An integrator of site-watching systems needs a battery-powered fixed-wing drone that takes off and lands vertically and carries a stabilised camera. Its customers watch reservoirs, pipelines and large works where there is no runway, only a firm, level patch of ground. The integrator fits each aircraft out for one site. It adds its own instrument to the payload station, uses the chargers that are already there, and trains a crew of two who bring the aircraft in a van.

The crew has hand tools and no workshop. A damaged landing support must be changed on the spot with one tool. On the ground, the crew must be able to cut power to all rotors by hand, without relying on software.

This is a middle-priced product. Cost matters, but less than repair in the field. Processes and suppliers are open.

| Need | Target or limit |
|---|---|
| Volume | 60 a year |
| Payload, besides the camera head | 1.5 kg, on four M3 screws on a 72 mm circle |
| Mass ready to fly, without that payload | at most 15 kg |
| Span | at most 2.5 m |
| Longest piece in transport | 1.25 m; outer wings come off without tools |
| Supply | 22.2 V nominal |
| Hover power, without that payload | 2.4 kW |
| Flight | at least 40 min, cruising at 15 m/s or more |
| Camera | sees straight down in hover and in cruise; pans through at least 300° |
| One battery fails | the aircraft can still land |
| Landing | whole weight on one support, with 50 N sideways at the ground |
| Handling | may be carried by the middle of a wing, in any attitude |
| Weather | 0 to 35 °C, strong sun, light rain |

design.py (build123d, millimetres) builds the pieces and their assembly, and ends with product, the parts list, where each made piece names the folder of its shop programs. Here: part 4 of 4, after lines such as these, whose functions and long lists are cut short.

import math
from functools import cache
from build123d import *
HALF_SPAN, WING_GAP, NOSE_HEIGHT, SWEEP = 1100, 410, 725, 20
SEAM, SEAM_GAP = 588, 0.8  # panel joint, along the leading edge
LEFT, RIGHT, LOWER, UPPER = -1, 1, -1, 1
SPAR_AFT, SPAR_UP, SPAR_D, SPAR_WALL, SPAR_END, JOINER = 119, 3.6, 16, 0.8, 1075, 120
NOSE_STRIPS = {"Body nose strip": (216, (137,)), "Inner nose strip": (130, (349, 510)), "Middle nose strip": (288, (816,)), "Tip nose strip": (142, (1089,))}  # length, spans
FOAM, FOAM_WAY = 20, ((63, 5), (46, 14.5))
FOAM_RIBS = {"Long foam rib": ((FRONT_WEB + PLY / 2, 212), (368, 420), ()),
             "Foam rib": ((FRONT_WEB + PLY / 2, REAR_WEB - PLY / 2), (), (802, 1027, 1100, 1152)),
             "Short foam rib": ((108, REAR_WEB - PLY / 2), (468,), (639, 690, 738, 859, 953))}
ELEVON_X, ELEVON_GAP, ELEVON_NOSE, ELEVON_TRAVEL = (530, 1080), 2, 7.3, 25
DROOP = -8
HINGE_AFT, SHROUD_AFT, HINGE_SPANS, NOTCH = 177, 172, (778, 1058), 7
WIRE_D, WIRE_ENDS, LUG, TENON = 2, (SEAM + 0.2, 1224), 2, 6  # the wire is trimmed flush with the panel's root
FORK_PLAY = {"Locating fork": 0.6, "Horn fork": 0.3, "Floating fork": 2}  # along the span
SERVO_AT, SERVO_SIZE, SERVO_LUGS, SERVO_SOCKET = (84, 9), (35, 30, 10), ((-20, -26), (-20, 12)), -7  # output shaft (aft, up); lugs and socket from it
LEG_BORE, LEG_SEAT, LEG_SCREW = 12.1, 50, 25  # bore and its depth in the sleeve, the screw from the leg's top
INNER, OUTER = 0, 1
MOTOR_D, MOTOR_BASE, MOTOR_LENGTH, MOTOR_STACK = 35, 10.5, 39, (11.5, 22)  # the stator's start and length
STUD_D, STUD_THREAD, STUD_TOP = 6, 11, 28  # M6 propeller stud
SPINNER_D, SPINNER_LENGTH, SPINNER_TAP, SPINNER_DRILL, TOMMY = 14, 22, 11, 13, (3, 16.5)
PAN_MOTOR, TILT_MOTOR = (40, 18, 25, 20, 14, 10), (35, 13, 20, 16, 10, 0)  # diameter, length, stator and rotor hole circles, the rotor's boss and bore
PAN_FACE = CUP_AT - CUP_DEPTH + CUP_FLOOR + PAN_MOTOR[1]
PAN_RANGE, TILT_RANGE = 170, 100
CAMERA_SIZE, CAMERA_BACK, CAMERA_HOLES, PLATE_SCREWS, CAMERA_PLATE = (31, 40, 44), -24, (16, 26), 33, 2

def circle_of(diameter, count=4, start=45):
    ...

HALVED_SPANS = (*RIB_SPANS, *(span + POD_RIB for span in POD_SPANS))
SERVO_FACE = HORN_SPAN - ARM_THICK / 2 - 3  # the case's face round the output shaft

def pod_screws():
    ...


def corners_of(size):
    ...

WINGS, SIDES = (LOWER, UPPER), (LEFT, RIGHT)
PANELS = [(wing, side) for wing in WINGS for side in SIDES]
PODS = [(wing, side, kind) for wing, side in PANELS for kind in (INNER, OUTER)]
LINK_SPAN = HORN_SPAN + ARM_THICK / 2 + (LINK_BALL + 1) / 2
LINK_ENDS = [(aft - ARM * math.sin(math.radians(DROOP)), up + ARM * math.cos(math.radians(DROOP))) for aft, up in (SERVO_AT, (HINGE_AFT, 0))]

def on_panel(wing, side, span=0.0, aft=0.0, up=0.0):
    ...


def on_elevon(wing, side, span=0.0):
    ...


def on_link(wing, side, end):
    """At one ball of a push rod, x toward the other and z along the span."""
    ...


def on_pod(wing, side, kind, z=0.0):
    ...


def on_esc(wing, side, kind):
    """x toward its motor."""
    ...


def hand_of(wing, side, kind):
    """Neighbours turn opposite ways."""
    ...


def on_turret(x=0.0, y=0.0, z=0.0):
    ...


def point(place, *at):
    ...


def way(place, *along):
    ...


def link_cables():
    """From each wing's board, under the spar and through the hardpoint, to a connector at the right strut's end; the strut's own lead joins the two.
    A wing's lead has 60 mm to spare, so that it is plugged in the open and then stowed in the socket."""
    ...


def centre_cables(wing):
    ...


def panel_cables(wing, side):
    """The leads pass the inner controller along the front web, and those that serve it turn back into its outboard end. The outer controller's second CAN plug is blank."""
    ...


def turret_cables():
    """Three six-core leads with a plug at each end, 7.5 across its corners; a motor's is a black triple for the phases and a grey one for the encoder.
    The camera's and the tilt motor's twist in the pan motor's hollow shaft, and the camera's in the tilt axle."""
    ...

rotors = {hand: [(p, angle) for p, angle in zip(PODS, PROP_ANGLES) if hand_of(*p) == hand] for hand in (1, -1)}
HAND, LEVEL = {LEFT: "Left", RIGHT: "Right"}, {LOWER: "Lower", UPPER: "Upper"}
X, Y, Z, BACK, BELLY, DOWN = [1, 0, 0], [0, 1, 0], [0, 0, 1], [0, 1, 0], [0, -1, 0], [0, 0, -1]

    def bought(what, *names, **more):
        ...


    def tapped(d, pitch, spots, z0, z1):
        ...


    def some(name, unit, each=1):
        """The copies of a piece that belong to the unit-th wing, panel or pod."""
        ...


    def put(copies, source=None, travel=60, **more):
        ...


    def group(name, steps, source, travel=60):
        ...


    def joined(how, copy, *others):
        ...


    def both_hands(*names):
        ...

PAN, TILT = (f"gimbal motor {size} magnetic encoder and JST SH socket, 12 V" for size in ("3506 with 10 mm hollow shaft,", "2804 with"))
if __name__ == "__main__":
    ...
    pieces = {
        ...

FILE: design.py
        **bought("zoom block camera 10x with inertial sensor and JST SH socket, 12 V 3 W", "Camera", finish="black plastic", grams=90, threads=tapped(2.5, 0.45, corners_of(CAMERA_HOLES), 0, 5)),
        **bought("JST SH cable plug, 6 pins", "Turret plug", "Gimbal controller plug", finish="white plastic", grams=0.1),
        **bought("coated window glass 42 x 2", "Window", finish="#0b0d10 glass", material="glass", grams=7),
        **bought(PAN, "Pan stator", finish="black anodised aluminium", grams=45, threads=tapped(2.5, 0.45, circle_of(PAN_MOTOR[2]), 0, 4.5)),
        **bought(PAN, "Pan rotor", finish="black anodised aluminium", grams=32, threads=tapped(2.5, 0.45, circle_of(PAN_MOTOR[3]), PAN_MOTOR[1], PAN_MOTOR[1] - 4)),
        **bought(TILT, "Tilt stator", finish="black anodised aluminium", grams=26, threads=tapped(2.5, 0.45, circle_of(TILT_MOTOR[2]), 0, 4.5)),
        **bought(TILT, "Tilt rotor", finish="black anodised aluminium", grams=18, threads=tapped(2.5, 0.45, circle_of(TILT_MOTOR[3]), TILT_MOTOR[1], TILT_MOTOR[1] - 4)),
        **bought("BEARING 6802", "Tilt bearing outer ring", "Tilt bearing inner ring"),
        **bought("sealed latching push button for a 7 mm hole, 30 V 1 A", "Arming button", finish="#c0281e plastic", grams=3,
                 threads=[{"male": True, "d": 7, "pitch": 0.75, "from": [0, 0, 5], "to": [0, 0, 0]}]),
        **bought("panel nut M7 x 0.75", "Button nut", finish="stainless steel", grams=1, threads=tapped(7, 0.75, [(0, 0)], 0, 2)),
        **bought("ROD M2.5x75", "Push rod"),
        **bought("ISO2338 6x20", "Dowel"),
        **bought("ISO2338 3x30", "Leg pin"),
        **bought("ISO2338 3x6", "Pan stop pin"),
        **bought("ISO2338 3x8", "Tilt stop pin"),
        **bought("INSERT M3x4", "Hatch insert"),
        **bought("ISO7380 M3x6", "Hatch screw", "Pod screw", finish="blackened steel"),
        **bought("ISO7380 M4x40", "Strut bolt"),
        **bought("ISO10511 M4", "Strut nut"),
        **bought("ISO4762 M2x10", "Link screw"),
        **bought("ISO4032 M2", "Link nut"),
        **bought("ISO4032 M2.5", "Rod nut"),
        **bought("ISO4762 M3x8", "Motor screw", "Turret screw"),
        **bought("ISO4762 M2.5x6", "Adapter screw", "Pan stator screw", "Pan rotor screw", "Camera screw", finish="blackened steel"),
        **bought("ISO4762 M2.5x10", "Tilt stator screw"),
        **bought("ISO4762 M2.5x5", "Tilt rotor screw"),
        **bought("TAPPING 2.2x6.5", "Servo screw", "Controller screw", "Leg screw", "Side cover screw", "Axle screw"),
        **bought("TAPPING 2.9x9.5", "Latch screw", "Board screw", finish="blackened steel"),
        **bought("TAPPING 2.9x13", "Ball screw"),
    }
    # The propeller's drag tightens its nut: the clockwise rotors have left-hand threads
    ROTOR_PIECES = {1: ("Propeller adapter", "Anticlockwise propeller", "Spinner"), -1: ("Left-hand adapter", "Clockwise propeller", "Left-hand spinner")}
    for hand, (stud, _, nut) in ROTOR_PIECES.items():
        thread = {"d": STUD_D, "pitch": 1, "left": hand < 0}
        pieces[stud]["threads"] = [{**thread, "male": True, "from": [0, 0, STUD_TOP], "to": [0, 0, STUD_TOP - STUD_THREAD]}]
        pieces[nut]["threads"] = [{**thread, "male": False, "from": [0, 0, 0], "to": [0, 0, SPINNER_TAP]}]

    bodies, joins, joints, loops, drives, propeller_steps, battery_steps = {"frame": ["Lower wing belly skin-1"]}, [], [], [], [], [], []

    def cover_steps(name, k, frame):
        """A flat cover snaps into its frame; a controller's has thermal paste on it."""
        cover, clip = f"{name} cover-{k}", f"{name} clip-{k}"
        joins.extend([*joined("glue", cover, clip), *joined("snap", frame, clip)])
        return group(f"{name.lower()} cover {k}", [put(cover), put(clip, BACK, 10)], BELLY, 20)

    def strips(p, *names):
        return [copy for name in names for copy in some(name, p, len(NOSE_STRIPS[name][1]))]

    def keyed_rib(name, wing, side):
        return f"{name if wing == LOWER else 'Upper wing ' + name.lower()}-{SIDES.index(side) + 1}"

    def foam_ribs(p):
        """The foam ribs of one side, by their spans."""
        return {span: copy for name, (_, centre, panel) in FOAM_RIBS.items() for span, copy in zip(centre + panel, some(name, p, len(centre + panel)))}

    def motor_steps(r, wing, side, kind):
        """One motor on its mount, into its pod. Its controller is plugged outside the hatch, and goes in with its plugs on; the propeller follows once the wings are joined."""
        name, hand = f"rotor {r}", hand_of(wing, side, kind)
        stud, prop, nut = (f"{piece}-{[p for p, _ in rotors[hand]].index((wing, side, kind)) + 1}" for piece in ROTOR_PIECES[hand])
        bodies[name] = [f"Motor bell-{r}", stud, *some("Adapter screw", r, 4), prop, nut]
        joints.append({"name": name, "type": "hinge", "on": "frame", "moves": name, "at": point(on_pod(wing, side, kind), 0, 0, MOTOR_LENGTH / 2), "axis": [0, 0, hand]})
        drives.append({"joint": name, "by": [f"Motor base-{r}", f"Motor bell-{r}"], "rated": 0.6, "peak": 0.64, "speed": 12000 * 6})
        propeller_steps.extend([put(prop, Z, 30), put(nut, Z, 20)])
        esc, plugs = f"Motor controller-{r}", [f"Motor plug-{r}", *some("CAN plug", r, 2), f"Supply plug-{r}"]
        joins.extend(joined("press", esc, *plugs))
        plugged = [put(esc), *[put(plug, way(on_esc(wing, side, kind), end, 0, 0), 12) for plug, end in zip(plugs, (1, -1, -1, -1))]]
        return [*group(f"motor {r}", [put([f"Motor {part}-{r}" for part in ("base", "stator", "bell")]), put(f"Motor mount-{r}", DOWN, 10),
                                      put(some("Motor screw", r, 4), DOWN, 20), put(stud, Z, 10),
                                      put(some("Adapter screw", r, 4), Z, 30)], Z, 20),
                *[put(screw, way(place, 0, 0, 1), 10) for screw, place in zip(some("Pod screw", r, 4), pod_screws())],
                *group(f"controller {r}", plugged, BELLY, 25), put(some("Controller screw", r, 2), BELLY, 14), *cover_steps("Controller", r, f"Controller frame-{r}")]

    def elevon_steps(p, wing, side):
        """The elevon, its servo and the rod between them."""
        place, skin = on_panel(wing, side), f"{HAND[side]} elevon skin-{WINGS.index(wing) + 1}"
        case, arm, rod = (f"{name}-{p}" for name in ("Servo case", "Servo arm", "Push rod"))
        out, back, ahead = way(place, side, 0, 0), way(place, -side, 0, 0), way(on_elevon(wing, side), 0, -1, 0)
        unhook = [[3.5 * v for v in way(place, 0, 1, 0)], [0, 40, 0]]
        forks = [f"{name}-{p}" for name in FORK_PLAY]
        ends, sockets, locks, balls, screws, nuts = (some(name, p, 2) for name in ("Elevon end rib", "Link socket", "Rod nut", "Link ball", "Link screw", "Link nut"))
        bodies[f"elevon {p}"] = [skin, *forks, *ends, f"Horn-{p}", balls[1], screws[1], nuts[1]]
        bodies[f"servo {p}"], bodies[f"rod {p}"] = [arm, balls[0], screws[0], nuts[0]], [rod, *sockets, *locks]
        axis, travel = way(place, 1, 0, 0), [-ELEVON_TRAVEL - DROOP, ELEVON_TRAVEL - DROOP]
        joints.extend([{"name": f"servo {p}", "type": "hinge", "on": "frame", "moves": f"servo {p}", "at": point(place, side * SERVO_FACE, *SERVO_AT), "axis": axis,
                        "range": travel},
                       {"name": f"rod {p}", "type": "hinge", "on": f"servo {p}", "moves": f"rod {p}", "at": point(place, side * LINK_SPAN, *LINK_ENDS[0]), "axis": axis},
                       {"name": f"elevon {p}", "type": "hinge", "on": "frame", "moves": f"elevon {p}", "at": point(place, side * HINGE_SPANS[0], HINGE_AFT, 0), "axis": axis}])
        loops.append({"between": [f"rod {p}", f"elevon {p}"], "at": point(place, side * LINK_SPAN, *LINK_ENDS[1]), "axis": axis})
        drives.append({"joint": f"servo {p}", "by": [case, arm], "rated": 0.5, "peak": 1.05, "speed": 400})
        joins.extend([*joined("glue", skin, *forks, *ends), *joined("glue", f"Horn-{p}", forks[1])])
        steps = [put(skin), put(forks[::2], ahead, 70), put(forks[1], way(on_elevon(wing, side), 0, 0, 1), 20), put(ends[0], back, 40), put(ends[1], out, 40),
                 put(f"Horn-{p}", ahead, 30)]
        rod_ends = [put(copies, way(on_link(wing, side, end), -1, 0, 0), 14) for end in (0, 1) for copies in (locks[end], [sockets[end], balls[end]])]
        return [{"group": f"elevon {p}", "steps": steps}, put(f"@elevon {p}", path=unhook),
                put(f"Hinge wire-{p}", back, WIRE_ENDS[1] - WIRE_ENDS[0] + 10),  # shut in between the tip cap and the seam rib
                put([case, arm], BELLY, 50), put(some("Servo screw", p, 2), BELLY, 30), *cover_steps("Servo", p, f"{HAND[side]} servo frame-{WINGS.index(wing) + 1}"),
                *group(f"rod {p}", [put(rod), *rod_ends], BACK, 20), put(screws, out, 14), put(nuts, back, 6)]

    def panel_steps(p, wing, side):
        """An outer panel, complete; it slides onto the centre spar, and its latch is screwed on shut."""
        place, i = on_panel(wing, side), WINGS.index(wing) + 1
        out, back, aft = way(place, side, 0, 0), way(place, -side, 0, 0), way(place, 0, 1, 0)
        lower, upper, tip, bay, servo, *pods = (f"{HAND[side]} {name}-{i}" for name in ("lower panel skin", "upper panel skin", "tip cap", "bay rib", "servo frame",
                                                                                        "inner pod", "outer pod"))
        root, spar, front, rear = keyed_rib("Joint rib", wing, side), *(f"{name}-{p}" for name in ("Panel spar", "Front web", "Rear web"))
        ribs, lugs, frames, pad = some("Panel rib", p, 3), some("Hinge lug", p, 2), some("Controller frame", p, 2), some("Latch pad", p, 2)[1]
        pod_ribs, noses = some(f"{HAND[side]} pod rib", i, 2), strips(p, "Middle nose strip", "Tip nose strip")
        foam = {span: copy for span, copy in foam_ribs(p).items() if span > SEAM}
        across = sorted({**dict(zip(HALVED_SPANS, ribs + pod_ribs)), **foam}.items())
        # Both skins are bonded to the nose strips, both webs and every rib, so that the box is closed
        joins.extend([*joined("glue", lower, upper), *joined("glue", root, f"Dowel-{p}", f"Plug frame-{p}", pad),
                      *[join for skin in (lower, upper) for join in joined("glue", skin, root, *(rib for _, rib in across), *noses, front, rear, tip, bay, servo, *frames, pad, *pods)],
                      *[join for member in (spar, front, rear) for join in joined("glue", member, root, *ribs, *pod_ribs)],
                      *[[rib, shell, "glue"] for rib, shell in zip(pod_ribs, pods)], *joined("glue", lugs[0], ribs[0]), *joined("glue", lugs[1], ribs[2])])
        frame = [put(spar), put(root, back, 140), *[put(rib, out, SPAR_END - span + FOAM) for span, rib in across if span < SPAR_END], put(front, BACK, 30), put(rear, aft, 20),
                 put([rib for span, rib in across if span > SPAR_END], BACK, 30), put(lugs, aft, 40), put(f"Dowel-{p}", back, 20),
                 put([f"Panel plug-{p}", f"Plug frame-{p}"], back, 20)]
        steps = [put(lower), put([*frames, servo, pad, *noses], BACK, 30), *group(f"panel frame {p}", frame, BACK, 40), put(bay, BACK, 20), put(upper, BACK, 40),
                 put(tip, out, 40), put(pods, Z, 80),
                 *elevon_steps(p, wing, side), *[step for kind in (INNER, OUTER) for step in motor_steps(2 * p - 1 + kind, wing, side, kind)]]
        return [*group(f"panel {p}", steps, out, JOINER + 20), put([f"Latch-{p}", f"Latch keeper-{p}"], BELLY, 10), put(some("Latch screw", p, 2), BELLY, 14)]

    def turret_steps():
        """The turret is built on the bench, and goes on as one unit. Its leads are laid in the yoke first; the ball goes between the arms without any,
        and camera and tilt motor are plugged from outside, through the axle and the pilot. The controller is plugged through the right battery hatch."""
        camera_plug, tilt_plug, pan_plug = some("Turret plug", 1, 3)
        bearing, axle_screws = ["Tilt bearing outer ring-1", "Tilt bearing inner ring-1"], some("Axle screw", 1, 3)
        bodies["pan"] = ["Yoke-1", "Pan rotor-1", *some("Pan rotor screw", 1, 4), *some("Side cover", 1, 2), *some("Side cover screw", 1, 16), "Tilt stator-1",
                         *some("Tilt stator screw", 1, 4), "Stator pilot-1", "Tilt stop pin-1", "Tilt axle-1", *axle_screws, bearing[1], tilt_plug]
        bodies["tilt"] = ["Ball-1", "Ball back-1", "Window-1", "Camera-1", "Camera plate-1", *some("Camera screw", 1, 4), *some("Ball screw", 1, 2), "Tilt rotor-1",
                          *some("Tilt rotor screw", 1, 4), "Bearing sleeve-1", bearing[0], camera_plug]
        joints.extend([{"name": "pan", "type": "hinge", "on": "frame", "moves": "pan", "at": point(on_turret(), 0, 0, PAN_FACE), "axis": BELLY, "range": [-PAN_RANGE, PAN_RANGE]},
                       {"name": "tilt", "type": "hinge", "on": "pan", "moves": "tilt", "at": point(on_turret(), 0, 0, 0), "axis": [-1, 0, 0], "range": [-TILT_RANGE, TILT_RANGE]}])
        drives.extend([{"joint": "pan", "by": ["Pan stator-1", "Pan rotor-1"], "rated": 0.08, "peak": 0.12, "speed": 90},
                       {"joint": "tilt", "by": ["Tilt stator-1", "Tilt rotor-1"], "rated": 0.04, "peak": 0.07, "speed": 90}])
        joins.extend([*joined("glue", "Ball-1", "Window-1"), *joined("glue", "Bearing sleeve-1", "Ball-1", bearing[0]),
                      *joined("glue", "Turret cup-1", "Pan stop pin-1"), *joined("glue", "Yoke-1", "Tilt stop pin-1"),
                      *joined("snap", "Lower wing back skin-1", *some("Blanking plug", 1, 4)), *joined("press", "Camera-1", camera_plug), *joined("press", "Tilt stator-1", tilt_plug),
                      *joined("press", "Pan stator-1", pan_plug), *joined("press", "Gimbal controller-1", *some("Gimbal controller plug", 1, 3))])
        left = [-1, 0, 0]
        ball = [put("Ball-1"), put(["Tilt stator-1", "Tilt rotor-1"], X, 20), put(some("Tilt rotor screw", 1, 4), left, 70), put("Bearing sleeve-1", left, 10),
                put(bearing, left, 10), put("Window-1", BELLY, 10),
                *group("camera", [put("Camera-1"), put("Camera plate-1", BACK, 10), put(some("Camera screw", 1, 4), BACK, 10)], BACK, 90), put("Ball back-1", BACK, 20),
                put(some("Ball screw", 1, 2), BACK, 30)]
        turret = [put("Turret cup-1"), put("Pan stop pin-1", BELLY, 10), put(["Pan stator-1", "Pan rotor-1"], BELLY, 30), put(some("Pan stator screw", 1, 4), BACK, 10),
                  put([pan_plug, *some("Turret isolator", 1, 4)], BACK, 10), put("Yoke-1", BELLY, 20), put(some("Pan rotor screw", 1, 4), BELLY, 110),
                  *group("ball", ball, BELLY, 110), put("Tilt axle-1", left, 16), put(axle_screws, left, 10), put(["Stator pilot-1", "Tilt stop pin-1"], X, 12),
                  put(some("Tilt stator screw", 1, 4), X, 12), put(camera_plug, left, 25), put(tilt_plug, X, 15),
                  *[step for k, out in ((1, left), (2, X)) for step in (put(f"Side cover-{k}", out, 20), put(some("Side cover screw", k, 8), out, 16))]]
        return [*group("turret", turret, BELLY, 40), put(some("Turret screw", 1, 4), BACK, 70), put(some("Blanking plug", 1, 4), BACK, 6),
                put(some("Gimbal controller plug", 1, 3), BELLY, 45)]

    def wing_steps(i, wing):
        """A centre section round its frame, its two panels, then the equipment; the packs go in last of all."""
        belly, back, deck, spar = f"{LEVEL[wing]} wing belly skin-1", f"{LEVEL[wing]} wing back skin-1", f"Deck-{i}", f"Centre spar-{i}"
        keels, webs, trays = [f"Lower keel-{i}", f"Upper keel-{i}"], some("Deck web", i, 2), some("Battery tray", i, 2)
        scoops = [f"{name}-{i}" for name in both_hands("air scoop")]
        joins.extend([*joined("glue", belly, back, keels[0]), *joined("glue", back, keels[1], *webs, *scoops), *joined("glue", spar, keels[0], deck),
                      *joined("glue", deck, *keels, *webs, *trays, *scoops, f"Board tray-{i}")])
        frame = [put(keels[0]), put(spar, BACK, 30), put(deck, BACK, 20), put([keels[1], *webs], BACK, 20), put([*trays, *scoops], BACK, 20)]
        linings, fittings = [], []
        for p, side in ((2 * i - 1, LEFT), (2 * i, RIGHT)):
            out, point_of, pad = way(on_panel(wing, side), side, 0, 0), f"{HAND[side]} hardpoint-{i}", some("Latch pad", p, 2)[0]
            rim, hatch = (f"{LEVEL[wing]} wing {HAND[side].lower()} {name}-1" for name in ("hatch frame", "battery hatch"))
            small = f"Power hatch-{i}" if side == RIGHT else "Avionics hatch-1" if wing == LOWER else "Radio hatch-1"
            ribs = [f"Body rib-{p}", f"Root rib-{p}", point_of, keyed_rib("Seam rib", wing, side)]
            foam, noses = [copy for span, copy in sorted(foam_ribs(p).items()) if span < SEAM], strips(p, "Body nose strip", "Inner nose strip")
            joins.extend([*[join for skin in (belly, back) for join in joined("glue", skin, *ribs, *foam, *noses, f"Inner web-{p}", pad)],
                          *joined("glue", belly, rim), *joined("glue", spar, *ribs, *foam), *joined("glue", deck, ribs[0]),
                          *joined("glue", ribs[3], f"Panel socket-{p}", f"Inner web-{p}", pad),
                          *joined("glue", point_of, f"Strut socket-{p}", f"Leg sleeve-{p}", *some("Leg pin", p, 2)),
                          *joined("press", f"Leg-{p}", f"Foot-{p}"), *joined("snap", rim, small, hatch)])
            joins.extend([*joined("press", rim, *some("Hatch insert", p, 2)), *joined("press", f"Battery-{p}", f"Pack plug-{p}"),
                          *[[strap, f"Battery-{p}", "tie"] for strap in some("Battery strap", p, 2)]])
            frame += [*[put(rib, out, 340) for rib in (*ribs[:2], *foam, *ribs[2:])], put(f"Panel socket-{p}", out, 20), put(f"Leg sleeve-{p}", DOWN, 70),
                      put(some("Leg pin", p, 2), [side, 0, 0], 34)]
            linings += [put(rim, BACK, 40), put([pad, *noses], BACK, 30)]
            fittings += [put(f"Strut socket-{p}", [0, -wing, 0], 30), put(f"Leg-{p}", DOWN, LEG_SEAT + 10), put(f"Leg screw-{p}", BACK, 10), put(f"Foot-{p}", DOWN, 16),
                         put(some("Hatch insert", p, 2), BELLY, 10), *panel_steps(p, wing, side)]
            battery_steps.extend([put(small, BELLY, 20), put(f"Battery-{p}", BELLY, 60), put(some("Battery strap", p, 2), in_place="wound"),
                                  put(f"Pack plug-{p}", path=[[0, 0, -12], [0, -30, 0]]), put(hatch, BELLY, 20), put(some("Hatch screw", p, 2), BELLY, 10)])
        equipment = [put(f"Board tray-{i}", BELLY, 50), put(f"Power board-{i}", path=[[0, -1, 0], [0, 0, -3.5], [0, -50, 0]]), put(some("Board screw", i, 4), BELLY, 50)]
        if wing == LOWER:
            dampers = some("Damper", 1, 4)
            joins.extend([*joined("glue", "Turret seat-1", belly, deck), *joined("glue", deck, "Gimbal controller-1", *dampers),
                          *joined("glue", "Avionics tray-1", "Autopilot-1", *dampers)])
            linings.append(put("Turret seat-1", BACK, 50))
            equipment += [put("Gimbal controller-1", BELLY, 50), put(dampers, BELLY, 50), put("Avionics tray-1", BELLY, 50), put("Autopilot-1", BELLY, 50)]
        else:
            joins.extend([*joined("glue", deck, "Radio-1", "Satellite receiver-1"), *joined("glue", "Button collar-1", deck, back),
                          *joined("glue", "Pitot block-1", belly, back, f"Inner web-{2 * i}", "Pitot-1")])
            frame += [put("Satellite receiver-1", BELLY, 30), put("Button collar-1", BACK, 20)]
            linings += [put("Pitot block-1", BACK, 20), put("Pitot-1", Z, 40)]
            equipment += [put("Radio-1", BELLY, 50), put("Arming button-1", BELLY, 75), put("Button nut-1", BACK, 12)]
        return [put(belly), *linings, *group(f"centre frame {i}", frame, BACK, 70), put(some("Inner web", i, 2), BACK, 30), put(back, BACK, 50),
                *fittings, *equipment, *(turret_steps() if wing == LOWER else [])]

    def strut_steps(k, side):
        """A keyed bush is bonded into each end; in the right strut each holds out a connector, so that the wings come apart."""
        steps = [put(f"Strut-{k}")]
        for i, wing in enumerate(WINGS, 1):
            fitted = [f"Strut bush-{2 * i - 2 + k}", *([f"Strut connector-{i}"] if side == RIGHT else [])]
            joins.extend(joined("glue", fitted[0], f"Strut-{k}", *fitted[1:]))
            steps += [put(copy, [0, wing, 0], 40) for copy in fitted]
        return group(f"strut {k}", steps, BACK, 40)

    order = [*wing_steps(1, LOWER), *strut_steps(1, LEFT), *strut_steps(2, RIGHT), *group("upper wing", wing_steps(2, UPPER), BACK, 50),
             put(some("Strut bolt", 1, 4), Z, 45), put(some("Strut nut", 1, 4), DOWN, 10), *propeller_steps, *battery_steps]

    def flight(seconds, turns, elevons, pan, tilt):
        rotor_angles, servo_angles = {f"rotor {r + 1}": 360 * turns for r in range(len(PODS))}, {f"servo {p + 1}": angle - DROOP for p, angle in enumerate(elevons)}
        return {"move": {**rotor_angles, **servo_angles, "pan": pan, "tilt": tilt}, "seconds": seconds, "steady": True}

    product = {
        "name": "TW 12 twin-wing tail-sitter drone",
        "yearly": 60,
        "pieces": pieces,
        "bodies": bodies,
        "joins": joins,
        "joints": joints,
        "loops": loops,
        "drives": drives,
        # With the full payload a lower rotor gives 22 N in hover; it gives 33 N at its rated torque, 35 N at its peak, and 29 N from a pack at 3.4 V a cell.
        # The payload is the rating of the turret's seat; the turret on it weighs 0.5 kg, and counts here on top of that load
        "tools": [{"on": "Turret cup-1", "at": point(on_turret(), 0, 0, 0), "payload_kg": 1.5}],
        "balances": True,
        # Each wing has its own rails, from its power board:
        #   22.2 V, 54 A in hover, 85 A in the lower wing with the full payload, 180 A peak: two 120 A packs, each through XT90, 10 AWG, shunts and an ideal diode ->
        #     for each rotor a MOSFET switch with soft start, a 60 A fuse and a 14 AWG pair through the panel plug and an XT60 -> its 60 A controller (limited to 45 A)
        #     -> a 45 A plug and a sleeved three-phase lead to the motor (28 A in that hover, of 42 A rated). The motors have no encoder or brake.
        #     One pack alone carries its wing's hover; the autopilot then limits that wing to 120 A, and lands.
        #   7.4 V, 3 A: the wing's two servos. A four-core lead (7.4 V, ground, CAN pair) goes from a JST XH socket to each panel plug; plus, minus and a grey
        #     CAN pair go on to the servo. A three-core lead takes CAN from that plug to the inner controller, and another from there to the outer one.
        #   5 V, 2 A, common to both wings, each of which feeds it through a diode: autopilot (lower wing, eight cores), satellite receiver and pitot (upper wing,
        #     four cores each, with CAN), and each board's node.
        #   12 V, 2 A: radio (upper wing, six cores); gimbal controller (lower wing: plus, minus and a grey lead with CAN and video). From it one six-core lead goes
        #     to each of the pan motor and the tilt motor (phases, encoder) and the camera (supply, serial, video).
        # The node reports each pack's own voltage and current, and the stop loop, on CAN; the autopilot won't take off with a pack missing, flat or not sharing.
        # The latching arming button closes the stop loop, which has two cores each way and holds the eight MOSFET switches on. Before take-off, releasing it takes
        # the power off all rotors without software; the avionics stay on. From take-off to landing each node holds its wing's switches on as well, so that
        # a broken loop is only reported; after landing the button therefore cuts nothing until the nodes' software lets go. The two boards are alike, so the lower one's stop and pitot sockets are spare.
        # The ten-core link in the right strut carries 5 V and the stop loop on two cores each, three grounds, CAN and video.
        # CAN runs at 500 kbit/s and ends in 120 ohms on each board; its stubs are under 1.5 m.
        "cables": [*[cable for w in WINGS for cable in centre_cables(w)], *[cable for w, s in PANELS for cable in panel_cables(w, s)], *turret_cables(), *link_cables()],
        "order": order,
        "show": [flight(1.5, 4, (25, 25, 25, 25), 0, 80), flight(1.5, 10, (-25, -25, -25, -25), 120, 45), flight(1.5, 16, (25, -25, 25, -25), -120, 45),
                 flight(1.5, 22, (-25, 25, -25, 25), 0, -90), flight(1, 25, [DROOP] * 4, 0, 0)],
        # The packs' heater foils, for winter flights, are held under 45 C by their thermistors.
        "spec": {"grams": 12000, "size": [2 * HALF_SPAN, None, None], "volts": 22.2, "watts": 2400, "hot": dict.fromkeys(some("Battery", 1, len(PANELS)), 45),
                 "loads": [{"on": f"Motor mount-{r}", "newtons": 35, "way": Z} for r in (1, 2)]},
    }
